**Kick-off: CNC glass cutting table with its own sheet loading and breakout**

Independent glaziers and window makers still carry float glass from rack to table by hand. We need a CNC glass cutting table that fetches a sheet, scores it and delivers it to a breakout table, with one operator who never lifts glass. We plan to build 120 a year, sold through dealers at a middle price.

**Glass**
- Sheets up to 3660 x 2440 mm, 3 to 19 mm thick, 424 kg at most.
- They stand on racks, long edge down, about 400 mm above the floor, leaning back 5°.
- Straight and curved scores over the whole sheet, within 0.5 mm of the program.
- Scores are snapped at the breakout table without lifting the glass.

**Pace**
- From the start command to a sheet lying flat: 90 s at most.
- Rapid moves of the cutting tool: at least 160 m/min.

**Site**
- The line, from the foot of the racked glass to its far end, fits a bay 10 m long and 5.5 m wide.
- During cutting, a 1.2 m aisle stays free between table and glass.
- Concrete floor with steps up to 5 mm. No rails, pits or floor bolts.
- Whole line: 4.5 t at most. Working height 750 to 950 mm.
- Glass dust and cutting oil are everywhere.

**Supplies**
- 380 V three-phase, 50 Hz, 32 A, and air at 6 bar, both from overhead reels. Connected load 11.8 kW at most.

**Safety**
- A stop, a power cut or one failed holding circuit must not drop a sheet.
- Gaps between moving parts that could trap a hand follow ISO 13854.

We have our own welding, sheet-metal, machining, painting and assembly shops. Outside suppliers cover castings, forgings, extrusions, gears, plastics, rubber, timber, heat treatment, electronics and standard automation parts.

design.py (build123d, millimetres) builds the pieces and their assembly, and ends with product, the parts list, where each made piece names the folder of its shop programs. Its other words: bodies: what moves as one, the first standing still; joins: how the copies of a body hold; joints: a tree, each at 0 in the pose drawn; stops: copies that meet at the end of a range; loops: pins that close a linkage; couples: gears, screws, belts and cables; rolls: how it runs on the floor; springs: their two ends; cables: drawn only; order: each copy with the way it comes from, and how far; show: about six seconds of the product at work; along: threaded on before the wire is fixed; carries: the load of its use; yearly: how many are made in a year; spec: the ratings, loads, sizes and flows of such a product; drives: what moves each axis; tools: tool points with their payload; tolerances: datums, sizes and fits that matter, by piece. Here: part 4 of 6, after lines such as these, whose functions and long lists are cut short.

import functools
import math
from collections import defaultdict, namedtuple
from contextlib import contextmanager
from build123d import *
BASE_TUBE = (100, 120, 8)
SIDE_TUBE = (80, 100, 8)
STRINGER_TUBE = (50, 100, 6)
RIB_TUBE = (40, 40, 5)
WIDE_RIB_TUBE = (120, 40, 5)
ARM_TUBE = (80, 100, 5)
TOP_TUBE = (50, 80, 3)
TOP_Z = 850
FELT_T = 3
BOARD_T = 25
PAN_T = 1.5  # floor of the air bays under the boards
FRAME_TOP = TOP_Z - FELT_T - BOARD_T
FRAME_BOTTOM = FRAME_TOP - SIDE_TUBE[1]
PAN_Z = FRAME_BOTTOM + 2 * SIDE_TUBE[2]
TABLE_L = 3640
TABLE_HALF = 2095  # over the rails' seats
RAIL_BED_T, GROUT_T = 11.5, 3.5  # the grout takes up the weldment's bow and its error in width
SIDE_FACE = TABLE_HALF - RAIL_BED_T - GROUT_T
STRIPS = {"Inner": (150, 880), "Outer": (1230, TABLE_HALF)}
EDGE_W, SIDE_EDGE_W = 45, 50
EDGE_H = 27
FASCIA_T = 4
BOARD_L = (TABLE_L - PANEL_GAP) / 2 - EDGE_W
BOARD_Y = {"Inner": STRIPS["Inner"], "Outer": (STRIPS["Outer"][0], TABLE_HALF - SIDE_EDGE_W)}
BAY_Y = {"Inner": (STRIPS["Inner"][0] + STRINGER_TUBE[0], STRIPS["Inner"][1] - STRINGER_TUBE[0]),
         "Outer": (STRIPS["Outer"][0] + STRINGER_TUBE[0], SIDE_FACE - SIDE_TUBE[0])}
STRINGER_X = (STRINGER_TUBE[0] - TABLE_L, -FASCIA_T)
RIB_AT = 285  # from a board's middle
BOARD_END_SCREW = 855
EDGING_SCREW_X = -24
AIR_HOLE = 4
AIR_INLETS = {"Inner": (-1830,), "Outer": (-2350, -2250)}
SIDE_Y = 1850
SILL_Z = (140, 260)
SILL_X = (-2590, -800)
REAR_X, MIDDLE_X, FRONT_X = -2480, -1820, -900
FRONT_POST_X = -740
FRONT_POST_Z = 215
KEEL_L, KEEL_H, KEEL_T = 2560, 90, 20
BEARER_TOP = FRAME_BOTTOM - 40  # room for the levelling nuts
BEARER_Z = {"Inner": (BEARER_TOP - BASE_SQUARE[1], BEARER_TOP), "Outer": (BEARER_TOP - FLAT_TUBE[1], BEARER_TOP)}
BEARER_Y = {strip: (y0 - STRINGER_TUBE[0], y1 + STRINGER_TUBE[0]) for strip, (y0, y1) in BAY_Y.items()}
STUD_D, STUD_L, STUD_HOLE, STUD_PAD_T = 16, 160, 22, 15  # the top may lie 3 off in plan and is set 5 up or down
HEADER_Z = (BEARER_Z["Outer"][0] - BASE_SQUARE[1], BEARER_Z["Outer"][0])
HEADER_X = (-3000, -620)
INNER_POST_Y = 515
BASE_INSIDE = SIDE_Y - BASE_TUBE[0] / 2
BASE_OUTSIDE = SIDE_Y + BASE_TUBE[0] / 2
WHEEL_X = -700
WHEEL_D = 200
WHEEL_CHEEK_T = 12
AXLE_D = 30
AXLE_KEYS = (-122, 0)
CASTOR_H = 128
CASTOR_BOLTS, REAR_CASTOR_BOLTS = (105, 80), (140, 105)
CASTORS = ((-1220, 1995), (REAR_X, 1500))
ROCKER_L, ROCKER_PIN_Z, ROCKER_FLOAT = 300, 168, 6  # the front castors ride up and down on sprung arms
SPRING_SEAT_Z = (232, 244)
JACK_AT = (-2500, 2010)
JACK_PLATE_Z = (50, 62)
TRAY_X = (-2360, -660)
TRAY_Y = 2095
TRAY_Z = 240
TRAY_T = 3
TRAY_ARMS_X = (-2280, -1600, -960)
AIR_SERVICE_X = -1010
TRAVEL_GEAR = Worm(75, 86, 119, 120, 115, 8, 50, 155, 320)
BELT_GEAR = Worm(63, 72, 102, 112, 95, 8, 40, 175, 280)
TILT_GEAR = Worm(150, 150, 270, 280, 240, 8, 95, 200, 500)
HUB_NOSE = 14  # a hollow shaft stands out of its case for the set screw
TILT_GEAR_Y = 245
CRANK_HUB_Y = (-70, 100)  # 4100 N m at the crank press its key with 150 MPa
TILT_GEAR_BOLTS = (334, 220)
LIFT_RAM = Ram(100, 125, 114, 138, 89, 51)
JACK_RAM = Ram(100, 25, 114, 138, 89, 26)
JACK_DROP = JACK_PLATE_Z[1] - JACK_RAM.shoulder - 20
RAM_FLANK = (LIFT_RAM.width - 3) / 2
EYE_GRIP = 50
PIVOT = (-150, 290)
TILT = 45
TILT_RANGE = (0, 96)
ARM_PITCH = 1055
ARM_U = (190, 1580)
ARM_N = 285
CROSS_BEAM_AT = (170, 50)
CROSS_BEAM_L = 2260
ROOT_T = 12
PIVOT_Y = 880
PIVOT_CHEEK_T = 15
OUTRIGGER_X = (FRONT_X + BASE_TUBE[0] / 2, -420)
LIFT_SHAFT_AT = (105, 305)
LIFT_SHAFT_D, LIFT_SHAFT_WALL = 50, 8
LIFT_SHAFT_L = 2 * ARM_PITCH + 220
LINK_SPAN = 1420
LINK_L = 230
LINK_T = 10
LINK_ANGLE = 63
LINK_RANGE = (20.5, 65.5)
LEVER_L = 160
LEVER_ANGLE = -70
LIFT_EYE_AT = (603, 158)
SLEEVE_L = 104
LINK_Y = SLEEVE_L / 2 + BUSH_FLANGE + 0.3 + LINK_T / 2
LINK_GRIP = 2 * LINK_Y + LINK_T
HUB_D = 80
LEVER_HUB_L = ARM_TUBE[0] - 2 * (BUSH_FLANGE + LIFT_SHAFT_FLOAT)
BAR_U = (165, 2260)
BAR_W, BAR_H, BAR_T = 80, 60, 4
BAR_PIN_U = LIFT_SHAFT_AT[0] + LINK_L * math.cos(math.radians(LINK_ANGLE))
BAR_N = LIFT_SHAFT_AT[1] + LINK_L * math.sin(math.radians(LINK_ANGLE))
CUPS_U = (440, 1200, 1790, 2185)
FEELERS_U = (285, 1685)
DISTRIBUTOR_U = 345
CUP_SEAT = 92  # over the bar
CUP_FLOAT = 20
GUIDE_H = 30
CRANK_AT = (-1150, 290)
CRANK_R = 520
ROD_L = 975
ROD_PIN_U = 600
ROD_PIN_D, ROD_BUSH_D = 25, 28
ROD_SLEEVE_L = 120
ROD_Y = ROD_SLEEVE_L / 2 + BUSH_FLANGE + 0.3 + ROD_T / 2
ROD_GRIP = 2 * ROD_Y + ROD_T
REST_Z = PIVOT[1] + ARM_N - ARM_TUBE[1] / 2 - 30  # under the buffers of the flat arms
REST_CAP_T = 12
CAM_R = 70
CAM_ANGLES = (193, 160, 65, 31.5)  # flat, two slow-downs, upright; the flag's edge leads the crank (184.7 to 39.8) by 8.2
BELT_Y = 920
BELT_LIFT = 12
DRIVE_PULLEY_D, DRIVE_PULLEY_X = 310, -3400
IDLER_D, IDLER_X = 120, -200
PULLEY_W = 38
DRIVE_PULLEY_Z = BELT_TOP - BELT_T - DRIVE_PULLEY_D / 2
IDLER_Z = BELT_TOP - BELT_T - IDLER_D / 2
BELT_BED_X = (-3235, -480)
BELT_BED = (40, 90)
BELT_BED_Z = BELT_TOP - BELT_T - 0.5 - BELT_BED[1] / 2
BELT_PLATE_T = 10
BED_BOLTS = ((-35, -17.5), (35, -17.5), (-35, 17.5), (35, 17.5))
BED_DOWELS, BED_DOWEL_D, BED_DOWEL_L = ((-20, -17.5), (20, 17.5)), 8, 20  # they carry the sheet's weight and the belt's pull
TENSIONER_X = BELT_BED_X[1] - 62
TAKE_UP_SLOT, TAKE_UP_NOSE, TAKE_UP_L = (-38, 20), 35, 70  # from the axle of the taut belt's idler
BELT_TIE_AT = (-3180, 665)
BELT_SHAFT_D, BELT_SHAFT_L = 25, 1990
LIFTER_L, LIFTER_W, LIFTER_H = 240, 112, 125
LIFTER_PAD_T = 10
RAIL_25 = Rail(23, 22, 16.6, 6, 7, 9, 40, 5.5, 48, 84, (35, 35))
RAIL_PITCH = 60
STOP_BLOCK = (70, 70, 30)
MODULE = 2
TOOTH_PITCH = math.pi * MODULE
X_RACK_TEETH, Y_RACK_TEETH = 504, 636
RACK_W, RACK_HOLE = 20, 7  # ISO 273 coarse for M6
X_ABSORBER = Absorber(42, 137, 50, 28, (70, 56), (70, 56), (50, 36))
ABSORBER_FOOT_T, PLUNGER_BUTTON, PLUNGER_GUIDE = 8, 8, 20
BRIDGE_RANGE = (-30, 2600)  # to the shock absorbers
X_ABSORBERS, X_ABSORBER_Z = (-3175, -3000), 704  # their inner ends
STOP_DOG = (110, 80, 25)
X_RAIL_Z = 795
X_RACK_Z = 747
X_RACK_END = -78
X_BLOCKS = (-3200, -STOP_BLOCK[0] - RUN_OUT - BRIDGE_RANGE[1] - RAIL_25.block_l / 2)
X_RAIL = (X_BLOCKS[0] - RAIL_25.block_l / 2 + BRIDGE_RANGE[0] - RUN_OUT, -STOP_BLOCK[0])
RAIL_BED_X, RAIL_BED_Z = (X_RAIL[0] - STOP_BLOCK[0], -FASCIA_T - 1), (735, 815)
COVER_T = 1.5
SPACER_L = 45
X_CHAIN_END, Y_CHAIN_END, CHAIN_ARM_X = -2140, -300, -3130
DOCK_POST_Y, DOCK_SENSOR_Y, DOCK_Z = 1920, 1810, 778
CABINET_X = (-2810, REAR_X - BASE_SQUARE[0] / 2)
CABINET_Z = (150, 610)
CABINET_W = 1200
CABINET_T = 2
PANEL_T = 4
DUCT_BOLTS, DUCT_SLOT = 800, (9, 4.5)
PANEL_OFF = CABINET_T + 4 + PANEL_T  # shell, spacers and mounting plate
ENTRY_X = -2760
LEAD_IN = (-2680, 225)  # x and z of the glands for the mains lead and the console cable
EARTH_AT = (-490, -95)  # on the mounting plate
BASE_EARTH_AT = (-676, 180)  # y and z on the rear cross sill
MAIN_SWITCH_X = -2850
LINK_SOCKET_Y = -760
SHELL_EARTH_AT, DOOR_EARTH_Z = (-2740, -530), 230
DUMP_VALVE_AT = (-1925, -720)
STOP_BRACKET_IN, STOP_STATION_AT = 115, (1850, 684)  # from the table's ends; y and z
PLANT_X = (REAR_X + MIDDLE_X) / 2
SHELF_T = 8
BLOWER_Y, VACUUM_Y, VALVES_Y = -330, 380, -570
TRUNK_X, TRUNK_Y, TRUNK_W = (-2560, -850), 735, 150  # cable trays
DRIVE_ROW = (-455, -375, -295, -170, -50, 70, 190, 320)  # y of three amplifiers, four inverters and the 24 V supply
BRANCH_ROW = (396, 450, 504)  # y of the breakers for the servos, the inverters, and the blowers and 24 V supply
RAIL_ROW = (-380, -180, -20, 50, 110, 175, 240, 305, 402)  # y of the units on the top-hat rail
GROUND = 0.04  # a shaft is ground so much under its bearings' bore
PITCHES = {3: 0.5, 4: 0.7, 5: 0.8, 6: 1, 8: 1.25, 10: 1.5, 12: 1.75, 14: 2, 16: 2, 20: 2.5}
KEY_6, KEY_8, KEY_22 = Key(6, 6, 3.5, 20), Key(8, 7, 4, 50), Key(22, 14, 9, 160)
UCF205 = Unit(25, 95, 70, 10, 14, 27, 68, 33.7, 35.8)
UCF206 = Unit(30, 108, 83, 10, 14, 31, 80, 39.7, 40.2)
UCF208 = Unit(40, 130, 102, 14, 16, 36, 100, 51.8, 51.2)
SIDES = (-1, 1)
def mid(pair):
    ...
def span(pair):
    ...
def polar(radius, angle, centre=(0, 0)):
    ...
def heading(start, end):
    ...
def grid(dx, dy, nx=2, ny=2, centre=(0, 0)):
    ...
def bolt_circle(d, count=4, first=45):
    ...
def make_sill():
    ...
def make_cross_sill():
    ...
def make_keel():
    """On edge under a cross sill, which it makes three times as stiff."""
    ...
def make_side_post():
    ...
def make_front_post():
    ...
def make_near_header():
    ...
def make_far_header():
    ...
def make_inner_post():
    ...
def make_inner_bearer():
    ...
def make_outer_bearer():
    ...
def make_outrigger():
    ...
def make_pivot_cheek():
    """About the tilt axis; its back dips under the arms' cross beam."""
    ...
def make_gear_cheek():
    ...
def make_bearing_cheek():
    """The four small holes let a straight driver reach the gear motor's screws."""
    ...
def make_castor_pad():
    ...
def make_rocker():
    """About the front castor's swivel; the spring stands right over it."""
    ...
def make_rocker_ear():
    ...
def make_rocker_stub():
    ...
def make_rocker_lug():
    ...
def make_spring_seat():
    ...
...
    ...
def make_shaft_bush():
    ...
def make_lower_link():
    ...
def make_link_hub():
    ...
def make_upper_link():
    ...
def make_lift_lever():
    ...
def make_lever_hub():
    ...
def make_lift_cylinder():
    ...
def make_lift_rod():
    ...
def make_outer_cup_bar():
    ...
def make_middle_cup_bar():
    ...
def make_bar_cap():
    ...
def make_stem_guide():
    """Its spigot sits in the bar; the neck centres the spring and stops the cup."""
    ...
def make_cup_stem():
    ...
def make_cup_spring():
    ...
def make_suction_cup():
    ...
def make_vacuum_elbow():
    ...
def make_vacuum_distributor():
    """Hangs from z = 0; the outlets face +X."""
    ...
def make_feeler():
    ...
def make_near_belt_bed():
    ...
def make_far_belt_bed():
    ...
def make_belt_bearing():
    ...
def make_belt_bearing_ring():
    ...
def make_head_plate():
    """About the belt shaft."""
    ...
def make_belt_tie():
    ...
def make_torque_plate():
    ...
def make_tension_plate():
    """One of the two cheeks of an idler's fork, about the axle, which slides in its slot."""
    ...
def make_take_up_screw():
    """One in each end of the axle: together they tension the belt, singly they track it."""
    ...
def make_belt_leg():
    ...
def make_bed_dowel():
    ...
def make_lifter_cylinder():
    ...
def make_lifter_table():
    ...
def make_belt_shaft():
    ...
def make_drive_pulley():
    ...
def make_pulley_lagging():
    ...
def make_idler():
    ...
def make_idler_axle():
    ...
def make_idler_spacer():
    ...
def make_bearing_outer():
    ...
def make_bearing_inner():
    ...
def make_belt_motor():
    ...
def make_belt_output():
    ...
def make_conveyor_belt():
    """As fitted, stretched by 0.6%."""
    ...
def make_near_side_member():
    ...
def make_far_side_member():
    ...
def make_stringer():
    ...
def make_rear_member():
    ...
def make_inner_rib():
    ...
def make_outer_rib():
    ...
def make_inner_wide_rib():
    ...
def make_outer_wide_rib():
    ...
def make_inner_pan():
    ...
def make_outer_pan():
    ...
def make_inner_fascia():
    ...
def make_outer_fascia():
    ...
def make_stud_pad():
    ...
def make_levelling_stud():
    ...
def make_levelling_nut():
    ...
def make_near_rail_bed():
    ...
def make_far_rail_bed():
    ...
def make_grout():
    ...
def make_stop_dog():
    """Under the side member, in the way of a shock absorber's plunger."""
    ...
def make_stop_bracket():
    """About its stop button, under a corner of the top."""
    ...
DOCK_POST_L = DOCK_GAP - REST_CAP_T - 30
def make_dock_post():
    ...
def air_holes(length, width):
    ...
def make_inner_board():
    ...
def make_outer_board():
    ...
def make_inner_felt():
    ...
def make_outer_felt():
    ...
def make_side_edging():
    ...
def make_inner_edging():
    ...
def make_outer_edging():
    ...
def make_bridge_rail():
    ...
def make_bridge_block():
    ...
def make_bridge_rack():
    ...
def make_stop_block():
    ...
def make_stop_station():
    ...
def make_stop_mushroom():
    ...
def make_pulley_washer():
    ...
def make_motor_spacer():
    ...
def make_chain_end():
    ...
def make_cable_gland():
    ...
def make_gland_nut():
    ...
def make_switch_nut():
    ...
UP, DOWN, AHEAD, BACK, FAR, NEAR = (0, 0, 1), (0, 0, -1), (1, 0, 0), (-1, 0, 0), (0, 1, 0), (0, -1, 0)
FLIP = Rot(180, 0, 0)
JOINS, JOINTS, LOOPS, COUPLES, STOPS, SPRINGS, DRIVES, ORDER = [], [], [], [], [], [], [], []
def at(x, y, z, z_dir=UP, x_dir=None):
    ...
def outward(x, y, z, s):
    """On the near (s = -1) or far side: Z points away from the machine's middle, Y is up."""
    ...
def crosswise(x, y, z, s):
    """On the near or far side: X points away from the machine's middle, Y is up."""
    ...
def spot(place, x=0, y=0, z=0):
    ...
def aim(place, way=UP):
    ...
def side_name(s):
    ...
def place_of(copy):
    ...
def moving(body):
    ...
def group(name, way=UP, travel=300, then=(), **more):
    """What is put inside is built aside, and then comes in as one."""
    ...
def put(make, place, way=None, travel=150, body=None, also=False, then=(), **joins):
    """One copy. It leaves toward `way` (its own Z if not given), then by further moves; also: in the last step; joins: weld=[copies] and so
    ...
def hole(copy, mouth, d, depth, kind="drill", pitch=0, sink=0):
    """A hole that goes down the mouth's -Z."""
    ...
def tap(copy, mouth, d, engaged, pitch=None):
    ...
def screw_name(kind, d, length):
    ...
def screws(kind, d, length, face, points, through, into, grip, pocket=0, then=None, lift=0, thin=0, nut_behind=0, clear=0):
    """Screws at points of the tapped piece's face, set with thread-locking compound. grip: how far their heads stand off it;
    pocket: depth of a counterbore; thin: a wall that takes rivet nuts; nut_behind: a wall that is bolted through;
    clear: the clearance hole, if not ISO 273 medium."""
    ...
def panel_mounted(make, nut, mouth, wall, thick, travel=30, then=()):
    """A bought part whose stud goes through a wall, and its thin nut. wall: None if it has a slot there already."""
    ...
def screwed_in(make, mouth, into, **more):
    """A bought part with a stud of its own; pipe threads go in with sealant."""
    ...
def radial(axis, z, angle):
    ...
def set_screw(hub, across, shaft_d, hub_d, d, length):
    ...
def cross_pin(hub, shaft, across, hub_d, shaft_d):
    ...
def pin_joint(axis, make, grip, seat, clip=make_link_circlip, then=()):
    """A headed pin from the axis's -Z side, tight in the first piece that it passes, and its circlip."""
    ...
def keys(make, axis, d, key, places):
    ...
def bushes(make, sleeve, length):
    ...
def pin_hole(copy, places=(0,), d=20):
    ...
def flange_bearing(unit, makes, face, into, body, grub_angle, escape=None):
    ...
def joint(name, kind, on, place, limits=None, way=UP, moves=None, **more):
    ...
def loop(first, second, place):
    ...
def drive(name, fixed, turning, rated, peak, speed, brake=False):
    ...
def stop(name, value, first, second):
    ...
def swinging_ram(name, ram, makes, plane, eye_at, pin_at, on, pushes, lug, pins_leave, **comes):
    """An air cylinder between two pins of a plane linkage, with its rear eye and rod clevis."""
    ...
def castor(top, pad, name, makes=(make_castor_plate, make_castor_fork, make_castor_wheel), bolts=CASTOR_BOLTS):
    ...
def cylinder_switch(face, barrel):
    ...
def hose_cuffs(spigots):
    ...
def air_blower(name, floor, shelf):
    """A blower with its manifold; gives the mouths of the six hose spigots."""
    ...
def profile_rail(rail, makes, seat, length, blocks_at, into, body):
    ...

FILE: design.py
def fit_rack(make, teeth, place, seat_side, into):
    """The rack lies on its -Z (seat_side = -1) or +Z face."""
    face = place * Pos(teeth * TOOTH_PITCH / 2, -10, seat_side * RACK_W / 2) * (FLIP if seat_side > 0 else Pos())
    bar = put(make, place, aim(face))
    screws("Cap", 6, 30, face, grid(300, 0, int(teeth * TOOTH_PITCH // 300) + 1, 1), [bar], into, RACK_W, clear=RACK_HOLE)
    return bar


def tooth_way(run, teeth, toward, along):
    """Where a pinion's first tooth points when its axis is `run` along from the rack's start."""
    turn = -(run % TOOTH_PITCH) / (MODULE * teeth / 2)
    return tuple(Vector(toward) * math.cos(turn) + Vector(along) * math.sin(turn))


def ball_bearings(makes, first, width, seat, body, inner_body):
    """Two bearings side by side, pressed into a seat from +Z; gives their inner rings."""
    rings = []
    for k in range(2):
        put(makes[0], first * Pos(0, 0, k * width), travel=3 * width, body=body, press=[seat])
        rings.append(put(makes[1], first * Pos(0, 0, k * width), body=inner_body, also=True))
    return rings


def chain_end(face, into, wall=3):
    end = put(make_chain_end, face, travel=60)
    screws("Button", 5, 16, face, grid(0, 56, 1, 2), [end], into, 4, nut_behind=wall)
    return end


def eared(make, face, high, into, length, travel=300):
    unit = put(make, face, travel=travel)
    screws("Button", 4, length, face, grid(0, high + 18, 1, 2), [unit], into, 3)
    return unit


def stop_station(face, into, thin=0):
    """Its lead leaves through the wall behind it."""
    case = put(make_stop_station, face, travel=60)
    put(make_stop_mushroom, face, also=True)
    screws("Button", 4, 12, face, grid(0, 86, 1, 2), [case], into, 3, thin=thin)
    return face


def earth_stud(face, into, nut_behind=0):
    """The toothed washer bites into a spot that is masked from the paint. Gives the place of the lug's barrel."""
    put(make_lock_washer, face, travel=20)
    lug = put(make_earth_lug, face * Pos(0, 0, 1), travel=20)
    screws("Button", 5, 12 if nut_behind else 8, face, [(0, 0)], [lug], into, 1.5, nut_behind=nut_behind)
    return spot(face, 16, 0, 3.5)


def link_connector(face, into, thin=0):
    socket = put(make_link_socket, face, travel=40)
    put(make_link_plug, face, also=True)
    screws("Button", 4, 12, face, grid(0, 78, 1, 2), [socket], into, 3, thin=thin)
    return face


def deck_board(make, x, y, size, fixings, rim):
    """Bedded in polyurethane adhesive on all the tubes under it, which seals its air bay and holds it down.
    fixings: the tubes that it is also screwed to, each with its screws' places from the board's middle; rim: the others."""
    length, width, t = size
    board = put(make, at(x, y, FRAME_TOP + t / 2), travel=40, glue=[*(tube for tube, _ in fixings), *rim])
    for point in air_holes(length, width):
        hole(board, at(x, y, FRAME_TOP + t) * Pos(*point), AIR_HOLE, t)
    for tube, points in fixings:
        screws("Sunk", 5, 35, at(x, y, FRAME_TOP), points, [board], tube, t, thin=TOP_TUBE[2] * tube.startswith("Top"))
    return board


WHEELS, HOSE_MOUTHS, SEATS = [], {}, {}  # SEATS: copies that later stages fasten to


def weld_base():
    """MIG-welded in a jig, then painted."""
    sill_z, post_turn = mid(SILL_Z), Rot(0, 0, 90)
    sills = {-1: put(make_sill, at(mid(SILL_X), -SIDE_Y, sill_z, AHEAD))}
    cross = {x: put(make_cross_sill, at(x, 0, sill_z, NEAR), UP, weld=[sills[-1]]) for x in (REAR_X, MIDDLE_X, FRONT_X)}
    SEATS.update({("cross sill", x): tube for x, tube in cross.items()})
    sills[1] = put(make_sill, at(mid(SILL_X), SIDE_Y, sill_z, AHEAD), FAR, weld=cross.values())
    SEATS["gear bed"] = put(make_gear_bed, at(mid((MIDDLE_X, FRONT_X)), TILT_GEAR_Y, SILL_Z[0] - 10), DOWN, weld=[cross[MIDDLE_X], cross[FRONT_X]])
    for s in SIDES:
        put(make_bed_rib, place_of(SEATS["gear bed"]) * at(0, 150 * s, -10, NEAR), DOWN, weld=[SEATS["gear bed"]])
    for x, hand in zip((REAR_X, FRONT_X), SIDES):
        put(make_keel, at(x + hand * KEEL_T, 0, SILL_Z[0], AHEAD), DOWN, weld=[cross[x]])
    SEATS["plant"] = put(make_plant_shelf, at(PLANT_X, 0, SILL_Z[0] - SHELF_T / 2), DOWN, weld=[cross[REAR_X], cross[MIDDLE_X]])
    for s in SIDES:
        y, out, inward = s * SIDE_Y, (0, s, 0), (-s, 0, 0)
        posts = [put(make_side_post, at(x, y, mid((SILL_Z[1], HEADER_Z[0]))) * post_turn, weld=[sills[s]]) for x in (REAR_X, MIDDLE_X)]
        posts.append(put(make_front_post, at(FRONT_POST_X, y, mid((FRONT_POST_Z, HEADER_Z[0]))) * post_turn, AHEAD, weld=[sills[s]]))
        for key, make, hand in (("gear cheek", make_gear_cheek, s), ("bearing cheek", make_bearing_cheek, -s)):
            place = at(WHEEL_X, y + hand * (BASE_TUBE[0] + WHEEL_CHEEK_T) / 2, WHEEL_D / 2, NEAR)
            SEATS[key, s] = put(make, place, (0, hand, 0), weld=[posts[-1], sills[s]])
        header = SEATS["header", s] = put(make_near_header if s < 0 else make_far_header, at(mid(HEADER_X), y, mid(HEADER_Z), AHEAD), UP, weld=posts)
        for x in (REAR_X, FRONT_X):
            post = SEATS["post", x, s] = put(make_inner_post, at(x, s * INNER_POST_Y, mid((SILL_Z[1], BEARER_Z["Inner"][0]))), weld=[cross[x]])
            for strip, make, under in (("Inner", make_inner_bearer, post), ("Outer", make_outer_bearer, header)):
                place = outward(x, mid(BEARER_Y[strip]), mid(BEARER_Z[strip]), s)
                SEATS["bearer", strip, x, s] = put(make, place, UP, weld=[under])
            SEATS["lifter", x, s] = put(make_lifter_pad, at(x, s * BELT_Y, SILL_Z[1] + LIFTER_PAD_T / 2), weld=[cross[x]])
        outrigger = put(make_outrigger, at(mid(OUTRIGGER_X), s * PIVOT_Y, sill_z, AHEAD), weld=[cross[FRONT_X]])
        for hand in SIDES:
            place = at(PIVOT[0], s * PIVOT_Y + hand * (BASE_TUBE[0] + PIVOT_CHEEK_T) / 2, PIVOT[1], NEAR)
            SEATS["pivot", s, hand] = put(make_pivot_cheek, place, (0, hand, 0), weld=[outrigger])
        rest = put(make_rest_post, at(FRONT_X, s * ARM_PITCH, mid((SILL_Z[1], REST_Z - REST_CAP_T))), weld=[cross[FRONT_X]])
        SEATS["rest", s] = put(make_rest_cap, at(FRONT_X, s * ARM_PITCH, REST_Z - REST_CAP_T / 2), weld=[rest])
        (x, off), (_, rear_off) = CASTORS
        SEATS["castor", s] = put(make_castor_pad, at(REAR_X, s * rear_off, mid((CASTOR_H, SILL_Z[0])), UP, inward), DOWN, weld=[cross[REAR_X]])
        stub = put(make_rocker_stub, outward(x - ROCKER_L, BASE_OUTSIDE + 85, TRAY_Z - RIB_TUBE[1] / 2, s), weld=[sills[s]])
        seat = SEATS["spring", s] = put(make_spring_seat, at(x, s * off, mid(SPRING_SEAT_Z), UP, inward), out, weld=[sills[s]])
        for hand in SIDES:
            SEATS["rocker", s, hand] = pin_hole(put(make_rocker_lug, outward(x - ROCKER_L, off + hand * LINK_Y, ROCKER_PIN_Z, s), DOWN, weld=[stub]))
            put(make_jack_gusset, crosswise(x + 50 * hand, BASE_OUTSIDE, SPRING_SEAT_Z[0], s) * FLIP, out, weld=[sills[s], seat])
        web = put(make_jack_web, outward(JACK_AT[0], BASE_OUTSIDE + 6, mid((JACK_PLATE_Z[1], SILL_Z[1] - 12)), s), weld=[sills[s]])
        shoe = SEATS["jack", s] = put(make_jack_plate, at(JACK_AT[0], s * JACK_AT[1], mid(JACK_PLATE_Z), UP, inward), DOWN, 40, weld=[web])
        put(make_jack_gusset, crosswise(JACK_AT[0] + 72, BASE_OUTSIDE + 12, JACK_PLATE_Z[1], s), out, weld=[web, shoe])
    for x in TRAY_ARMS_X:
        SEATS["tray", x] = put(make_tray_arm, at(x, -BASE_OUTSIDE - 120, TRAY_Z - RIB_TUBE[1] / 2, NEAR), weld=[sills[-1]])


def sprung_castor(s):
    name, (x, y), seat = f"{side_name(s)} rocker", CASTORS[0], SEATS["spring", s]
    foot, hinge = at(x, s * y, SILL_Z[0]), at(x - ROCKER_L, s * y, ROCKER_PIN_Z, NEAR)
    with moving(name):
        with group(name, DOWN, 130):
            arm = put(make_rocker, at(x, s * y, mid((CASTOR_H, SILL_Z[0]))))
            ears = [put(make_rocker_ear, hinge * Pos(0, 0, 30 * hand), UP, weld=[arm]) for hand in SIDES]
            post = put(make_spring_post, foot, weld=[arm])
            bushes(make_link_bush, put(make_link_sleeve, hinge, weld=ears), SLEEVE_L)
            spring = put(make_rocker_spring, foot)
        neck = at(x, s * y, SPRING_SEAT_Z[1] + ROCKER_FLOAT)
        washer = put(make_pulley_washer, neck * Pos(0, 0, 1.5))
        screws("Cap", 6, 16, neck, [(0, 0)], [washer], post, 3)
        WHEELS.append(castor(at(x, s * y, CASTOR_H), arm, f"{side_name(s)} front castor"))
    pin_joint(outward(x - ROCKER_L, y, ROCKER_PIN_Z, s) * FLIP, make_link_pin, LINK_GRIP, SEATS["rocker", s, 1])
    swing = round(math.degrees(ROCKER_FLOAT / (ROCKER_L + 20)), 2)
    joint(name, "hinge", "base", hinge, (-swing, swing))
    stop(name, -swing, washer, seat)
    stop(name, swing, post, seat)
    SPRINGS.append({"copy": spring, "from": [name, spot(foot)], "to": ["base", [x, s * y, SPRING_SEAT_Z[0]]]})


def fit_running_gear():
    for s in SIDES:
        name, out = f"{side_name(s)} wheel", (0, s, 0)
        cheek_y = BASE_OUTSIDE + WHEEL_CHEEK_T
        centre = at(WHEEL_X, s * (cheek_y + TRAVEL_GEAR.width / 2), WHEEL_D / 2, NEAR)
        motor = put(make_travel_motor, centre, out)
        output = put(make_travel_output, centre * Rot(90 + 90 * s, 0, 0), body=name, also=True)
        face = outward(WHEEL_X, -cheek_y, WHEEL_D / 2, -s)
        screws("Cap", 8, 25, face, bolt_circle(TRAVEL_GEAR.circle, first=22.5 * s), [SEATS["gear cheek", s]], motor, WHEEL_CHEEK_T)
        axis = at(WHEEL_X, s * SIDE_Y, WHEEL_D / 2, (0, -s, 0))
        with moving(name):
            wheel = put(make_drive_wheel, axis, DOWN, 180)
            with group(f"{side_name(s)} axle", aim(axis), 320):
                put(make_axle, axis)
                keys(make_shaft_key, axis, AXLE_D, KEY_8, AXLE_KEYS)
            set_screw(output, radial(place_of(output), (TRAVEL_GEAR.width + HUB_NOSE) / 2, 180), AXLE_D - GROUND, TRAVEL_GEAR.hub, 6, 10)
            set_screw(wheel, radial(axis, 40, 90 * -s), AXLE_D - GROUND, 62, 8, 12)
        inner = outward(WHEEL_X, WHEEL_CHEEK_T - BASE_INSIDE, WHEEL_D / 2, -s)
        flange_bearing(UCF206, (make_axle_bearing, make_axle_bearing_ring), inner, SEATS["bearing cheek", s], name, 90, (900, 0, 0))
        joint(name, "hinge", "base", at(WHEEL_X, s * SIDE_Y, WHEEL_D / 2, FAR))
        drive(name, motor, output, 190, 380, 140, brake=True)  # opposite wheel speeds turn the machine on the spot
        WHEELS.append([name, wheel])
        sprung_castor(s)
        WHEELS.append(castor(at(REAR_X, s * CASTORS[1][1], CASTOR_H), SEATS["castor", s], f"{side_name(s)} rear castor",
                             (make_rear_castor_plate, make_rear_castor_fork, make_rear_castor_wheel), REAR_CASTOR_BOLTS))

        name = f"{side_name(s)} jack"
        nose = at(JACK_AT[0], s * JACK_AT[1], JACK_PLATE_Z[1], DOWN, NEAR)
        barrel = put(make_jack_cylinder, nose, UP, 60)
        rod = put(make_jack_rod, nose, body=name, also=True)
        screws("Cap", 10, 25, nose, grid(JACK_RAM.bolts, JACK_RAM.bolts), [SEATS["jack", s]], barrel, span(JACK_PLATE_Z))
        foot = put(make_jack_foot, nose * Pos(0, 0, JACK_RAM.shoulder + 20) * FLIP, DOWN, 25, body=name)
        tap(foot, place_of(foot) * Pos(0, 0, 20), 20, 20, 1.5)
        flank = at(JACK_AT[0] - RAM_FLANK, s * JACK_AT[1] + 25, JACK_PLATE_Z[1] + 95, BACK, UP)
        SEATS["jack switch", s] = cylinder_switch(flank, barrel)
        joint(name, "slide", "base", nose, (0, JACK_DROP))  # the floor ends the stroke
        drive(name, barrel, rod, 4400, 4400, 50)
        SEATS["buffer", s] = screwed_in(make_rest_buffer, at(FRONT_X, s * ARM_PITCH, REST_Z), SEATS["rest", s])
    tray = put(make_chain_tray, at(mid(TRAY_X), -TRAY_Y, TRAY_Z, AHEAD), NEAR, 200)
    for x in TRAY_ARMS_X:
        screws("Sunk", 4, 8, at(x, -TRAY_Y, TRAY_Z), grid(0, 60, 1, 2), [tray], SEATS["tray", x], TRAY_T)
    chain_end(at(X_CHAIN_END, -TRAY_Y, TRAY_Z + TRAY_T), tray)


def fit_plant():
    floor = SILL_Z[0]
    place = at(PLANT_X, VACUUM_Y, floor, UP, FAR)
    screws("Cap", 8, 16, place, grid(280, 250), [put(make_vacuum_unit, place, travel=700)], SEATS["plant"], 6)
    eared(make_valve_island, at(PLANT_X, VALVES_Y, floor, UP, FAR), 200, SEATS["plant"], 8, 700)
    HOSE_MOUTHS["table"] = air_blower("table", at(PLANT_X, BLOWER_Y, floor, UP, FAR), SEATS["plant"])
    place = at(AIR_SERVICE_X, -SIDE_Y, HEADER_Z[0])
    screws("Cap", 6, 12, place * FLIP, grid(224, 0, 2, 1), [put(make_air_service_unit, place, FAR)], SEATS["header", -1], 4)
    eared(make_dump_valve, at(*DUMP_VALVE_AT, floor), 80, SEATS["plant"], 8, 700)
    SEATS["link", "base"] = link_connector(at(REAR_X, LINK_SOCKET_Y, BEARER_Z["Inner"][0], DOWN, BACK), SEATS["bearer", "Inner", REAR_X, -1])

    for s in SIDES:
        trunk = put(make_cable_tray, at(mid(TRUNK_X), s * TRUNK_Y, SILL_Z[1], AHEAD), AHEAD, 2500)
        for x in (REAR_X, FRONT_X):
            screws("Button", 5, 8, at(x, s * (TRUNK_Y + 62), SILL_Z[1]), [(0, 0)], [trunk], SEATS["cross sill", x], COVER_T)

    origin = at(CABINET_X[1], 0, CABINET_Z[0], FAR, BACK)
    with group("cabinet", BACK):
        shell = put(make_cabinet_shell, origin)
        sides = {s: put(make_cabinet_side, origin * Pos(0, 0, s * (CABINET_W + CABINET_T) / 2), (0, s, 0), weld=[shell]) for s in SIDES}
    back = at(CABINET_X[1], 0, mid(CABINET_Z), BACK, NEAR)
    studs = {s: grid(0, 260, 1, 2, (-s * INNER_POST_Y, 50)) for s in SIDES}
    for k, point in enumerate(studs[-1] + studs[1]):
        put(make_panel_spacer, back * Pos(*point, CABINET_T), travel=300, also=k > 0)
    panel = put(make_mounting_plate, back * Pos(0, 0, PANEL_OFF - PANEL_T / 2), travel=300)
    for s in SIDES:
        screws("Cap", 8, 20, back, studs[s], [panel, shell], SEATS["post", REAR_X, s], PANEL_OFF)
        wall = outward(ENTRY_X, CABINET_W / 2 + CABINET_T, mid(CABINET_Z), s)
        screws("Button", 4, 20, wall, grid(0, 366, 1, 2), [put(make_cable_entry, wall * Pos(0, 0, 4))], sides[s], 8, thin=CABINET_T)
        wall = outward(LEAD_IN[0], CABINET_W / 2 + CABINET_T, LEAD_IN[1], s)
        panel_mounted(make_cable_gland, make_gland_nut, wall, sides[s], CABINET_T, 50, [(-400, 0, 0)])
        wall = outward(CABINET_X[1] - 110, CABINET_W / 2, CABINET_Z[1] - 110, s)
        screws("Button", 4, 12, wall, bolt_circle(148, 2), [sides[s]], put(make_cabinet_fan, wall * Pos(0, 0, -12.5), BACK, 300), CABINET_T)
    face = back * Pos(0, 0, PANEL_OFF)
    for make, x in zip([make_servo_amplifier] * 3 + [make_inverter] * 2 + [make_tilt_inverter, make_inverter, make_power_supply], DRIVE_ROW):
        eared(make, face * Pos(-x, 95), 160, panel, 8)
    duct = put(make_wiring_duct, face * Pos(0, -45))
    screws("Button", 4, 6, place_of(duct), grid(DUCT_BOLTS, 0, 2, 1), [], panel, 2)
    rail = put(make_din_rail, face * Pos(0, -135))
    screws("Button", 4, 6, face * Pos(0, -135), grid(960, 0, 2, 1), [rail], panel, 1)
    row = (make_terminal_row, make_motion_controller, make_radio_receiver, make_safety_relay, *[make_contactor] * 4, make_circuit_breaker)
    for make, x in zip(row, RAIL_ROW):
        put(make, face * Pos(-x, -135, 4.5), travel=60, snap=[rail])
    rail = put(make_short_din_rail, face * Pos(-BRANCH_ROW[1], 95))
    screws("Button", 4, 6, place_of(rail), grid(140, 0, 2, 1), [rail], panel, 1)
    for x in BRANCH_ROW:
        put(make_branch_breaker, face * Pos(-x, 95, 4.5), travel=60, snap=[rail])
    earth_stud(face * Pos(-EARTH_AT[0], EARTH_AT[1]), panel)
    SEATS["earth", "shell"] = earth_stud(at(*SHELL_EARTH_AT, CABINET_Z[0] + CABINET_T, UP, FAR), shell, CABINET_T)
    SEATS["earth", "base"] = earth_stud(at(CABINET_X[1], *BASE_EARTH_AT, BACK), SEATS["cross sill", REAR_X])
    opening = at(CABINET_X[0], 0, mid(CABINET_Z), BACK, NEAR)
    with group("cabinet door", BACK, 150):
        door = put(make_cabinet_door, opening * Pos(0, 0, CABINET_T / 2))
        SEATS["earth", "door"] = earth_stud(at(CABINET_X[0], SHELL_EARTH_AT[1], DOOR_EARTH_Z, AHEAD), door, CABINET_T)
    screws("Button", 4, 12, opening, grid(550, span(CABINET_Z) - 26, 3, 2), [door], shell, CABINET_T, thin=CABINET_T)
    eared(make_main_switch, outward(MAIN_SWITCH_X, BASE_OUTSIDE, mid(HEADER_Z), 1) * Rot(0, 0, 90), 100, SEATS["header", 1], 10)


ARM = at(PIVOT[0], 0, PIVOT[1], FAR, (-math.cos(math.radians(TILT)), 0, math.sin(math.radians(TILT))))
ARMS_Y = (-ARM_PITCH, 0, ARM_PITCH)
UPPER_PIVOT = (LIFT_SHAFT_AT[0] + LINK_SPAN, LIFT_SHAFT_AT[1])
ROD_END = spot(ARM, ROD_PIN_U, ARM_N)[::2]
ROD_REACH = math.dist(CRANK_AT, ROD_END)
CRANK_ANGLE = heading(CRANK_AT, ROD_END) + math.degrees(math.acos((CRANK_R ** 2 + ROD_REACH ** 2 - ROD_L ** 2) / (2 * CRANK_R * ROD_REACH)))
CRANK_PIN = polar(CRANK_R, CRANK_ANGLE, CRANK_AT)


def on_arm(u, n, y=0, angle=0):
    return ARM * Location((u, n, y), (0, 0, angle))


def along_arm(u, n, y):
    return ARM * at(u, n, y, AHEAD, DOWN)


def side_on(point, angle, y=0):
    """At (x, z), with Z along +y and X rising at that angle."""
    x, z = polar(1, angle)
    return at(point[0], y, point[1], FAR, (x, 0, z))


def sleeve_through(make, tube, axis, d, width):
    hole(tube, axis * Pos(0, 0, width / 2), d, width)
    return put(make, axis, weld=[tube])

def fit_tilt():
    crank_axis = side_on(CRANK_AT, CRANK_ANGLE)
    case_axis = side_on(CRANK_AT, 180, TILT_GEAR_Y)
    motor = put(make_tilt_motor, case_axis, UP, 600)
    output = put(make_tilt_output, crank_axis, body="crank", also=True)
    screws("Cap", 16, 45, at(CRANK_AT[0], TILT_GEAR_Y, SILL_Z[0]), grid(*TILT_GEAR_BOLTS), [motor], SEATS["gear bed"], 25,
           then=lambda x, y: [(0, y, 0), (0, 0, 900)])
    with moving("crank"):
        with group("crank", NEAR, 180):
            web = put(make_crank, crank_axis)
            put(make_crank_hub, crank_axis, weld=[web])
            bushes(make_rod_bush, put(make_rod_sleeve, crank_axis * Pos(CRANK_R, 0), weld=[web]), ROD_SLEEVE_L)
        washer = put(make_crank_washer, crank_axis * Pos(0, 0, CRANK_HUB_Y[0] - 7.5), NEAR)
        screws("Cap", 16, 45, crank_axis * Pos(0, 0, CRANK_HUB_Y[0] + 2) * FLIP, [(0, 0)], [washer], output, 17)
        tail = crank_axis * Pos(0, 0, TILT_TAIL_Y)
        screws("Cap", 6, 12, tail, grid(40, 0, 2, 1), [put(make_tilt_flag, tail * Pos(0, 0, 2), travel=40)], output, 4)
    boss = case_axis * Pos(0, 0, TILT_GEAR.width / 2)
    for k, point in enumerate(bolt_circle(TILT_GEAR.circle)):
        put(make_motor_spacer, boss * Pos(*point), travel=40, also=k > 0)
    with group("tilt switches", FAR, 25):
        carrier = put(make_sensor_plate, boss * Pos(0, 0, SPACER_L + 2.5))
        for angle in CAM_ANGLES:
            panel_mounted(make_proximity_switch, make_switch_nut, boss * Pos(*polar(CAM_R, 180 - angle), SPACER_L + 5), None, 5)
    screws("Cap", 8, 65, boss, bolt_circle(TILT_GEAR.circle), [carrier], motor, SPACER_L + 5)

    with moving("loader"):
        with group("arms", AHEAD, 600):
            beam = put(make_cross_beam, on_arm(*CROSS_BEAM_AT))

            def root(y, s):
                return put(make_root_plate, on_arm(0, 0, y), (0, s, 0), CROSS_BEAM_L / 2, weld=[beam])

            half, hubs = (ARM_TUBE[0] + ROOT_T) / 2, {}
            roots = {0: [root(s * half, s) for s in SIDES]}
            for point in JIG_HOLES:
                hole(roots[0][0], place_of(roots[0][0]) * Pos(*point, ROOT_T / 2), 6.6, ROOT_T)
            for s in SIDES:
                ear = put(make_pivot_ear, on_arm(0, 0, s * PIVOT_Y), (0, s, 0), 300, weld=[beam])
                hubs[s] = put(make_pivot_hub, on_arm(0, 0, s * PIVOT_Y), weld=[ear])
                roots[s * ARM_PITCH] = [root(s * (ARM_PITCH + hand * half), s) for hand in SIDES][::s]
            sleeves = []
            for y in ARMS_Y:
                tube = SEATS["arm", y] = put(make_outer_arm if y else make_middle_arm, along_arm(mid(ARM_U), ARM_N, y), travel=320, weld=roots[y])
                put(make_arm_cap, along_arm(ARM_U[1] + 2, ARM_N, y), weld=[tube])
                sleeves.append(sleeve_through(make_link_sleeve, tube, on_arm(*UPPER_PIVOT, y), 35, ARM_TUBE[0]))
                for s in SIDES:
                    SEATS["lug", y, s] = pin_hole(put(make_cylinder_lug, on_arm(*LIFT_EYE_AT, y + s * (EYE_GRIP / 2 - 6)), aim(ARM, NEAR), weld=[tube]))
            bushes(make_rod_bush, sleeve_through(make_rod_sleeve, SEATS["arm", 0], on_arm(ROD_PIN_U, ARM_N), 50, ARM_TUBE[0]), ROD_SLEEVE_L)
            for y, sleeve in zip(ARMS_Y, sleeves):  # the root plates are bored singly, and welded with a mandrel through all six seats
                bushes(make_link_bush, sleeve, SLEEVE_L)
                flange = (FLIP if y else Pos()) * Pos(0, 0, ROOT_T / 2)  # against the links at the middle arm, away from them at the outer ones
                for cheek, turn in zip(roots[y], (FLIP, Pos())):
                    put(make_shaft_bush, on_arm(*LIFT_SHAFT_AT, y) * turn * Pos(0, 0, half) * flange, travel=30, press=[cheek])
        for s in SIDES:
            axis = on_arm(0, 0, s * PIVOT_Y)
            cross_pin(hubs[s], put(make_pivot_pin, axis, (0, -s, 0), 250), radial(axis, 30, 180), 70, UCF208.bore)
    for s in SIDES:
        for hand in SIDES:
            face = outward(PIVOT[0], hand * s * PIVOT_Y + BASE_TUBE[0] / 2 + PIVOT_CHEEK_T, PIVOT[1], hand)
            flange_bearing(UCF208, (make_pivot_bearing, make_pivot_bearing_ring), face, SEATS["pivot", s, hand], "loader", 270, (600, 0, 0))
    rod_axis = side_on(CRANK_PIN, heading(CRANK_PIN, ROD_END))
    with moving("push rod"):
        rods = [pin_hole(put(make_push_rod, rod_axis * Pos(0, 0, s * ROD_Y), (0, s, 0), 30), (0, ROD_L), ROD_PIN_D) for s in SIDES]
        for x in (0, ROD_L):
            pin_joint(rod_axis * Pos(x, 0), make_rod_pin, ROD_GRIP, rods[0], make_rod_circlip)
    joint("tilt", "hinge", "base", ARM, [a - TILT for a in TILT_RANGE], moves="loader")
    joint("crank", "hinge", "base", crank_axis)
    joint("push rod", "hinge", "crank", rod_axis)
    loop("push rod", "loader", on_arm(ROD_PIN_U, ARM_N))
    stop("tilt", TILT_RANGE[0] - TILT, SEATS["arm", -ARM_PITCH], SEATS["buffer", -1])
    drive("tilt", motor, output, 10000, 15000, 6.5, brake=True)  # 8000 N m at the crank, times the linkage's least ratio of 1.28


def fit_cup_bars():
    with moving("lift"):
        pinned = []
        for k, y in enumerate(ARMS_Y, 1):
            axis = on_arm(*LIFT_SHAFT_AT, y, LEVER_ANGLE)
            with group(f"lever {k}", aim(ARM, BACK), 200):
                lever = pin_hole(put(make_lift_lever, axis), [LEVER_L])
                pinned.append((put(make_lever_hub, axis, weld=[lever]), radial(axis, LEVER_HUB_L / 2 - 15, 270)))
            for s, turn in zip(SIDES, (FLIP, Pos())):
                axis = on_arm(*LIFT_SHAFT_AT, y, LINK_ANGLE) * turn * Pos(0, 0, LINK_Y)
                with group(f"{side_name(s)} lower link {k}", (0, s, 0), 40):
                    bar = SEATS["link", y, s] = pin_hole(put(make_lower_link, axis), [LINK_L])
                    pinned.append((put(make_link_hub, axis * Pos(0, 0, -LINK_T / 2), weld=[bar]), radial(axis, 25, 0)))
        shaft = put(make_lift_shaft, on_arm(*LIFT_SHAFT_AT), NEAR, 2400)
        bushes(make_shaft_plug, shaft, LIFT_SHAFT_L)
        for hub, across in pinned:
            cross_pin(hub, shaft, across, HUB_D, LIFT_SHAFT_D)
    joint("lift", "hinge", "loader", on_arm(*LIFT_SHAFT_AT), [a - LINK_ANGLE for a in LINK_RANGE])

    for k, y in enumerate(ARMS_Y, 1):
        swing = {"at": spot(ARM, *LEVER_PIN_AT, y), "axis": list(FAR), "angle": -14}
        ram = swinging_ram(f"lift {k}", LIFT_RAM, (make_lift_cylinder, make_lift_rod), on_arm(0, 0, y), LIFT_EYE_AT, LEVER_PIN_AT,
                           "loader", "lift", SEATS["lug", y, -1], [(0, 0, 2000)], way=aim(ARM, (*polar(1, swing["angle"]), 0)), travel=2400, turn=swing)
        if not y:
            drive("lift", *ram, 1800, 1950, 30)
        if y < 0:
            ends = [place_of(ram[0]) * at(RAM_FLANK, 25, -LIFT_RAM.dead / 2 - z, AHEAD, UP) for z in (0, LIFT_RAM.stroke)]
            with moving(f"lift {k} cylinder"):
                SEATS["lift switches"] = [cylinder_switch(face, ram[0]) for face in ends]
        name, pins = f"cup bar {k}", [on_arm(BAR_PIN_U + u, BAR_N, y) for u in (0, LINK_SPAN)]
        with group(name, aim(ARM, FAR), 200), moving(name):
            bar = put(make_outer_cup_bar if y else make_middle_cup_bar, along_arm(mid(BAR_U), BAR_N, y))
            for s, u in zip(SIDES, BAR_U):
                put(make_bar_cap, along_arm(u + s * BAR_T / 2, BAR_N, y), aim(ARM, (s, 0, 0)), weld=[bar])
            for sleeve in [sleeve_through(make_link_sleeve, bar, axis, 35, BAR_W) for axis in pins]:
                bushes(make_link_bush, sleeve, SLEEVE_L)
            for n, u in enumerate(CUPS_U, 1):
                top, floating = ARM * at(u, BAR_N + BAR_H / 2, y, FAR), f"cup {k}{n}"
                hole(bar, top, 28, BAR_T, "clear")
                guide = put(make_stem_guide, top)
                screws("Cap", 4, 12, top, grid(45, 0, 2, 1), [guide], bar, 8)
                spring = put(make_cup_spring, top * Pos(0, 0, GUIDE_H))
                stem = put(make_cup_stem, top, aim(top, DOWN), 160, body=floating)
                cup = screwed_in(make_suction_cup, top * Pos(0, 0, CUP_SEAT), stem, body=floating)
                screwed_in(make_vacuum_elbow, top * Pos(0, 0, -16) * Rot(0, 180, 0), stem, body=floating)
                joint(floating, "slide", name, top, (-CUP_FLOAT, 0))
                stop(floating, 0, stem, guide)
                stop(floating, -CUP_FLOAT, cup, guide)
                SPRINGS.append({"copy": spring, "from": [name, spot(top, z=GUIDE_H)], "to": [floating, spot(top, z=CUP_SEAT)]})
            web = ARM * at(DISTRIBUTOR_U, BAR_N + BAR_H / 2 - BAR_T, y, FAR)
            screws("Sunk", 4, 12, web, grid(0, 36, 1, 2), [bar], put(make_vacuum_distributor, web, aim(web, DOWN)), BAR_T)
            for u in FEELERS_U if y else ():
                panel_mounted(make_feeler, make_switch_nut, ARM * at(u, BAR_N + BAR_H / 2, y, FAR), bar, BAR_T, 18)
        with moving("lift"):
            pin_joint(pins[0], make_link_pin, LINK_GRIP, SEATS["link", y, -1])
        with moving(f"upper link {k}"):
            links = [pin_hole(put(make_upper_link, on_arm(*UPPER_PIVOT, y + s * LINK_Y, LINK_ANGLE), (0, s, 0), 40), (0, LINK_L)) for s in SIDES]
            for axis in (on_arm(*UPPER_PIVOT, y), pins[1]):
                pin_joint(axis, make_link_pin, LINK_GRIP, links[0])
        joint(name, "hinge", "lift", pins[0])
        joint(f"upper link {k}", "hinge", "loader", on_arm(*UPPER_PIVOT, y))
        loop(f"upper link {k}", name, pins[1])


def fasten_bed(face, holder, bed, grip, hand=1):
    """Four screws clamp a leg or head plate to a belt bed, and two dowels keep it from slipping."""
    screws("Cap", 6, 20, face, BED_BOLTS, [holder], bed, grip)
    for k, point in enumerate((hand * x, y) for x, y in BED_DOWELS):
        hole(holder, face * Pos(*point, grip), BED_DOWEL_D, grip)
        hole(bed, face * Pos(*point), BED_DOWEL_D, BED_DOWEL_L - grip)
        put(make_bed_dowel, face * Pos(*point, grip), travel=BED_DOWEL_L + 1, also=k > 0, press=[holder, bed])


def fit_belts():
    tables, table_z = {}, SILL_Z[1] + LIFTER_PAD_T + LIFTER_H
    for s in SIDES:
        for x in (REAR_X, FRONT_X):
            pad = at(x, s * BELT_Y, SILL_Z[1] + LIFTER_PAD_T, UP, (s, 0, 0))
            barrel = put(make_lifter_cylinder, pad)
            tables[x, s] = put(make_lifter_table, pad, body="belt frame", also=True)
            screws("Cap", 8, 20, pad, grid(LIFTER_L + 22, 0, 2, 1), [barrel], SEATS["lifter", x, s], 11)
            if s < 0:  # the rear cylinder reports the belts up, the front one down
                SEATS["lifter switch", x] = cylinder_switch(pad * at(45, -LIFTER_W / 2, 70 + BELT_LIFT * (x == REAR_X), NEAR), barrel)
    joint("belt lift", "slide", "base", pad, (0, BELT_LIFT), moves="belt frame")
    # A sheet on its way out loads the rear pair with 7.6 of their 9.4 kN
    drive("belt lift", barrel, tables[FRONT_X, 1], 17600, 18800, 50)

    axis, plate_y = at(DRIVE_PULLEY_X, 0, DRIVE_PULLEY_Z, FAR, DOWN), BELT_Y + BELT_BED[0] / 2
    with moving("belt frame"):
        beds, heads = {}, {}
        for s in SIDES:
            legs = {}
            for x in (REAR_X, FRONT_X):
                legs[x] = put(make_belt_leg, crosswise(x, BELT_Y, table_z, s), UP, 30, then=[(-250, 0, 0), (0, 0, 2200)])
                screws("Cap", 8, 20, at(x, s * (BELT_Y - 18), table_z), grid(56, 0, 2, 1), [legs[x]], tables[x, s], 8)
            beds[s] = put(make_near_belt_bed if s < 0 else make_far_belt_bed, at(mid(BELT_BED_X), s * BELT_Y, BELT_BED_Z, AHEAD), UP, 100)
            for x, leg in legs.items():
                fasten_bed(outward(x, plate_y, BELT_BED_Z, s), leg, beds[s], 8)
        with group("belt head", BACK, 300):
            tie = put(make_belt_tie, at(BELT_TIE_AT[0], 0, BELT_TIE_AT[1], NEAR))
            for s in SIDES:
                heads[s] = put(make_head_plate, at(DRIVE_PULLEY_X, s * (plate_y + BELT_PLATE_T / 2), DRIVE_PULLEY_Z, NEAR), (0, s, 0), weld=[tie])
            stay = put(make_torque_plate, at(DRIVE_PULLEY_X, BELT_GEAR.width / 2 + 4, DRIVE_PULLEY_Z, NEAR), BACK, weld=[tie])
        for s in SIDES:
            fasten_bed(outward(DRIVE_PULLEY_X + 275, plate_y, BELT_BED_Z, s), heads[s], beds[s], BELT_PLATE_T, s)
        motor = put(make_belt_motor, axis, NEAR)
        output = put(make_belt_output, axis * FLIP, body="belts", also=True)
        screws("Cap", 8, 20, axis * Pos(0, 0, BELT_GEAR.width / 2), bolt_circle(BELT_GEAR.circle), [stay], motor, 8)
        with moving("belts"):
            pulleys = {s: put(make_drive_pulley, at(DRIVE_PULLEY_X, s * BELT_Y, DRIVE_PULLEY_Z, (0, -s, 0), DOWN), BACK, 250) for s in SIDES}
            laggings = {s: put(make_pulley_lagging, place_of(pulley), "wound", glue=[pulley]) for s, pulley in pulleys.items()}
            shaft = put(make_belt_shaft, axis, NEAR, BELT_SHAFT_L)
            cross_pin(output, shaft, radial(place_of(output), (BELT_GEAR.width + HUB_NOSE) / 2, 270), BELT_GEAR.hub, BELT_SHAFT_D)
            for pulley in pulleys.values():
                cross_pin(pulley, shaft, radial(place_of(pulley), PULLEY_W / 2 + 9, 180), 50, BELT_SHAFT_D)
        joint("belts", "hinge", "belt frame", axis)
        drive("belts", motor, output, 160, 240, 280)  # 1030 N; the heaviest sheet drags on the beds with 830 N
        for s in SIDES:
            name = f"{side_name(s)} idler"
            flange_bearing(UCF205, (make_belt_bearing, make_belt_bearing_ring),
                outward(DRIVE_PULLEY_X, plate_y + BELT_PLATE_T, DRIVE_PULLEY_Z, s), heads[s], "belts", 90)
            hub = at(IDLER_X, s * BELT_Y, IDLER_Z, (0, -s, 0))
            with group(name, UP, 150):
                idler = put(make_idler, hub, body=name)
                ball_bearings((make_bearing_outer, make_bearing_inner), hub * Pos(0, 0, -12), 12, idler, name, "belt frame")
                axle = put(make_idler_axle, hub)
                put(make_idler_spacer, hub * Pos(0, 0, -20), aim(hub, DOWN))
                cheeks = {}
                for hand in SIDES:
                    y = s * BELT_Y + hand * (BELT_BED[0] + BELT_PLATE_T) / 2
                    cheeks[hand] = put(make_tension_plate, at(IDLER_X, y, IDLER_Z, NEAR), (0, hand, 0), 30)
                    nose = at(IDLER_X + TAKE_UP_NOSE, y, IDLER_Z, AHEAD)
                    hole(cheeks[hand], nose, 6.4, TAKE_UP_NOSE - TAKE_UP_SLOT[1])
                    tap(axle, at(IDLER_X + 10, y, IDLER_Z, AHEAD), 6, 20)
                    put(make_take_up_screw, nose, travel=TAKE_UP_L + 2)
            for hand, cheek in cheeks.items():
                face = outward(TENSIONER_X, hand * s * BELT_Y + BELT_BED[0] / 2, BELT_BED_Z, hand)
                screws("Cap", 6, 20, face, BED_BOLTS, [cheek], beds[s], BELT_PLATE_T)
            run = heading((DRIVE_PULLEY_X, DRIVE_PULLEY_Z), (IDLER_X, IDLER_Z))
            belt = put(make_conveyor_belt, side_on((DRIVE_PULLEY_X, DRIVE_PULLEY_Z), run, s * BELT_Y), "threaded")
            joint(name, "hinge", "belt frame", at(IDLER_X, s * BELT_Y, IDLER_Z, FAR))
            COUPLES.append({"follows": name, "drive": "belts", "between": [idler, laggings[s]], "belt": belt})


PARKED = {"tilt": TILT_RANGE[0] - TILT, "lift": LINK_RANGE[0] - LINK_ANGLE}  # arms and cups under the felt
BOARDS_X = (-EDGE_W - BOARD_L / 2, EDGE_W + BOARD_L / 2 - TABLE_L)
X_RACK_START = X_RACK_END - X_RACK_TEETH * TOOTH_PITCH
Y_RACK_START = -Y_RACK_TEETH * TOOTH_PITCH / 2


def plunger_reach(size):
    return size.length + size.stroke + PLUNGER_BUTTON


def fit_table():
    makes = {"Inner": (make_inner_rib, make_inner_wide_rib, make_inner_pan, make_inner_fascia, make_inner_board, make_inner_felt, make_inner_edging),
             "Outer": (make_outer_rib, make_outer_wide_rib, make_outer_pan, make_outer_fascia, make_outer_board, make_outer_felt, make_outer_edging)}
    z, rib_z, wide_x = mid((FRAME_BOTTOM, FRAME_TOP)), FRAME_TOP - RIB_TUBE[1] / 2, (-TABLE_L / 2, -FASCIA_T - WIDE_RIB_TUBE[0] / 2)
    stations = (-BOARD_END_SCREW, -RIB_AT, RIB_AT, BOARD_END_SCREW)
    rib_under = {x + dx: next((w for w in wide_x if abs(x + dx - w) < WIDE_RIB_TUBE[0] / 2), x + dx) for x in BOARDS_X for dx in stations}
    ribs, rails, pads, studs, spigots = {}, {}, [], [], []

    def levelling_nut(seat, travel, **comes):
        hole(put(make_levelling_nut, seat, DOWN, travel, **comes), seat * Pos(0, 0, STUD_D), STUD_D, STUD_D, "tap", PITCHES[STUD_D])

    with group("table frame", UP, 300):
        rear = SEATS["rear member"] = put(make_rear_member, at(STRINGER_TUBE[0] / 2 - TABLE_L, 0, z, NEAR))
        for s in SIDES:
            for strip, (rib, wide_rib, pan, fascia, *_) in makes.items():
                (y0, y1), bay_y = BAY_Y[strip], mid(BAY_Y[strip])
                last, section = (make_stringer, STRINGER_TUBE) if strip == "Inner" else (make_near_side_member if s < 0 else make_far_side_member, SIDE_TUBE)
                pair = rails[strip, s] = [put(make, at(mid(STRINGER_X), s * y, z, AHEAD), weld=[rear])
                                          for make, y in ((make_stringer, y0 - STRINGER_TUBE[0] / 2), (last, y1 + section[0] / 2))]
                for tube, y in zip(pair, (y0 - STRINGER_TUBE[0] / 2, y1 + STRINGER_TUBE[0] / 2)):
                    for x in (REAR_X, FRONT_X):
                        pads.append(put(make_stud_pad, at(x, s * y, FRAME_BOTTOM - STUD_PAD_T / 2), DOWN, weld=[tube]))
                        studs.append((at(x, s * y, BEARER_TOP), span(BEARER_Z[strip])))
                        hole(SEATS["bearer", strip, x, s], studs[-1][0], STUD_HOLE, studs[-1][1])
                for x in dict.fromkeys(rib_under.values()):
                    ribs[strip, s, x] = put(wide_rib if x in wide_x else rib, outward(x, bay_y, rib_z, s), UP, weld=pair)
                floor = put(pan, at(mid(STRINGER_X), s * bay_y, PAN_Z + PAN_T / 2), DOWN, weld=[pair[0], rear])
                for x in AIR_INLETS[strip]:
                    spigots.append(put(make_hose_spigot, at(x, s * bay_y, PAN_Z, DOWN), weld=[floor]))
                put(fascia, at(-FASCIA_T / 2, s * mid(STRIPS[strip]), z, AHEAD), weld=pair)
            member = SEATS["side member", s] = pair[1]
            for hand, x, travel, end in zip(SIDES, X_ABSORBERS, BRIDGE_RANGE, (-TABLE_L, 0)):
                x += travel + hand * (plunger_reach(X_ABSORBER) + STOP_DOG[1] / 2)
                y = SIDE_FACE - SIDE_TUBE[0] + 2 * SIDE_TUBE[2] + STOP_DOG[0] / 2
                SEATS["dog", s, hand] = put(make_stop_dog, at(x, s * y, FRAME_BOTTOM - STOP_DOG[2] / 2, UP, FAR), DOWN, weld=[member])
                SEATS["stop", s, hand] = put(make_stop_bracket, crosswise(end - hand * STOP_BRACKET_IN, *STOP_STATION_AT, s), DOWN, weld=[member])
            dock = at(-TABLE_L, s * DOCK_POST_Y, DOCK_Z, BACK)
            post = put(make_dock_post, dock * Pos(0, 0, DOCK_POST_L / 2), weld=[rear])
            SEATS["dock", s] = put(make_rest_cap, dock * Pos(0, 0, DOCK_POST_L + REST_CAP_T / 2), weld=[post])
        for k, pad in enumerate(pads):  # the studs are set with thread-locking compound
            tap(pad, place_of(pad) * Pos(0, 0, STUD_PAD_T / 2), STUD_D, STUD_PAD_T)
            put(make_levelling_stud, place_of(pad) * Pos(0, 0, STUD_PAD_T / 2 - 1), DOWN, 20, also=k > 0)
        for k, (seat, _) in enumerate(studs):
            levelling_nut(seat, 140, also=k > 0)
    for seat, deep in studs:  # the lower nuts are reached through the nearest slot, or from the side
        y = spot(seat)[1]
        opening = min((STRIPS["Inner"][0] - 30, STRIPS["Outer"][0] - 50, TABLE_HALF + 200), key=lambda free: abs(free - abs(y)))
        levelling_nut(seat * Pos(0, 0, -deep) * FLIP, 45, then=[(150, 0, 0), (0, math.copysign(opening, y) - y, 0), (0, 0, 2000)])
    hose_cuffs(spigots)

    for s in SIDES:
        fit_guideway(s)
        for strip, (*_, board, cloth, edging) in makes.items():
            y, width = s * mid(BOARD_Y[strip]), span(BOARD_Y[strip])
            for x in BOARDS_X:
                fixings = [(ribs[strip, s, rib_under[x + dx]], grid(0, width - 260, 1, 2, (dx, 0))) for dx in stations]
                under = deck_board(board, x, y, (BOARD_L, width, BOARD_T), fixings, rails[strip, s])
                put(cloth, at(x, y, TOP_Z - FELT_T / 2), travel=20, glue=[under])
            for x, hand, tube in ((-EDGE_W / 2, 1, ribs[strip, s, wide_x[1]]), (EDGE_W / 2 - TABLE_L, -1, rear)):
                seat = at(x, y, FRAME_TOP, UP, (0, hand, 0))
                lath = put(edging, seat * Pos(0, 0, EDGE_H / 2), travel=40)
                screws("Sunk", 5, 35, seat, grid(width - 260, 0, 2, 1, (0, -EDGE_W / 2 - EDGING_SCREW_X)), [lath], tube, EDGE_H)
        seat = at(-TABLE_L / 2, s * (TABLE_HALF - SIDE_EDGE_W / 2), FRAME_TOP, UP, (-s, 0, 0))
        lath = put(make_side_edging, seat * Pos(0, 0, EDGE_H / 2), travel=40)
        screws("Sunk", 5, 35, seat, grid(680, 0, 6, 1, (0, 10)), [lath], SEATS["side member", s], EDGE_H)


def fit_guideway(s):
    """The bed is clamped to a master straightedge and jacked true, the far one parallel to the near one at the bridge's gauge.
    Its bolts are then tapped into the welded frame, and the gap behind it is poured."""
    member, out = SEATS["side member", s], (0, s, 0)
    bed = put(make_near_rail_bed if s < 0 else make_far_rail_bed, outward(mid(RAIL_BED_X), TABLE_HALF - RAIL_BED_T / 2, mid(RAIL_BED_Z), s))
    wall = outward(mid(X_RAIL), SIDE_FACE, mid((FRAME_BOTTOM, FRAME_TOP)), s)
    jacks, bolts = grid(18 * RAIL_PITCH, 54, 4, 2), grid(6 * RAIL_PITCH, 0, 10, 1, (0, 2))
    for k, point in enumerate(jacks):
        tap(bed, wall * Pos(*point, GROUT_T + RAIL_BED_T), 6, RAIL_BED_T)
        put(screw_name("Set", 6, 12), wall * Pos(*point, 12), travel=20, also=k > 0)
    screws("Sunk", 8, 25, wall, bolts, [bed], member, GROUT_T + RAIL_BED_T)
    grout = put(make_grout, outward(mid(RAIL_BED_X), SIDE_FACE + GROUT_T / 2, spot(wall)[2], s) * Rot(0, 90 + 90 * s, 0), "poured", glue=[member, bed])
    for points, d in ((jacks, 6), (bolts, 8)):
        for point in points:
            x, _, z = spot(wall, *point)
            hole(grout, at(x, spot(place_of(grout))[1] - GROUT_T / 2, z, NEAR), d + 1, GROUT_T, "clear")
    SEATS["x rack", s] = fit_rack(make_bridge_rack, X_RACK_TEETH, at(X_RACK_START, s * (TABLE_HALF + RACK_W / 2), X_RACK_Z, FAR), -s, bed)
    SEATS["x blocks", s] = profile_rail(RAIL_25, (make_bridge_rail, make_bridge_block), at(mid(X_RAIL), s * TABLE_HALF, X_RAIL_Z, out),
                                        span(X_RAIL), [x - mid(X_RAIL) for x in X_BLOCKS], bed, "bridge")
    for hand, x in zip(SIDES, X_RAIL):  # they close the rail's ends; the shock absorbers stop the blocks short of them
        face = at(x + hand * STOP_BLOCK[0] / 2, s * TABLE_HALF, X_RAIL_Z, out)
        screws("Cap", 8, 40, face, grid(30, 0, 2, 1), [put(make_stop_block, face * Pos(0, 0, STOP_BLOCK[2] / 2))], bed, STOP_BLOCK[2])
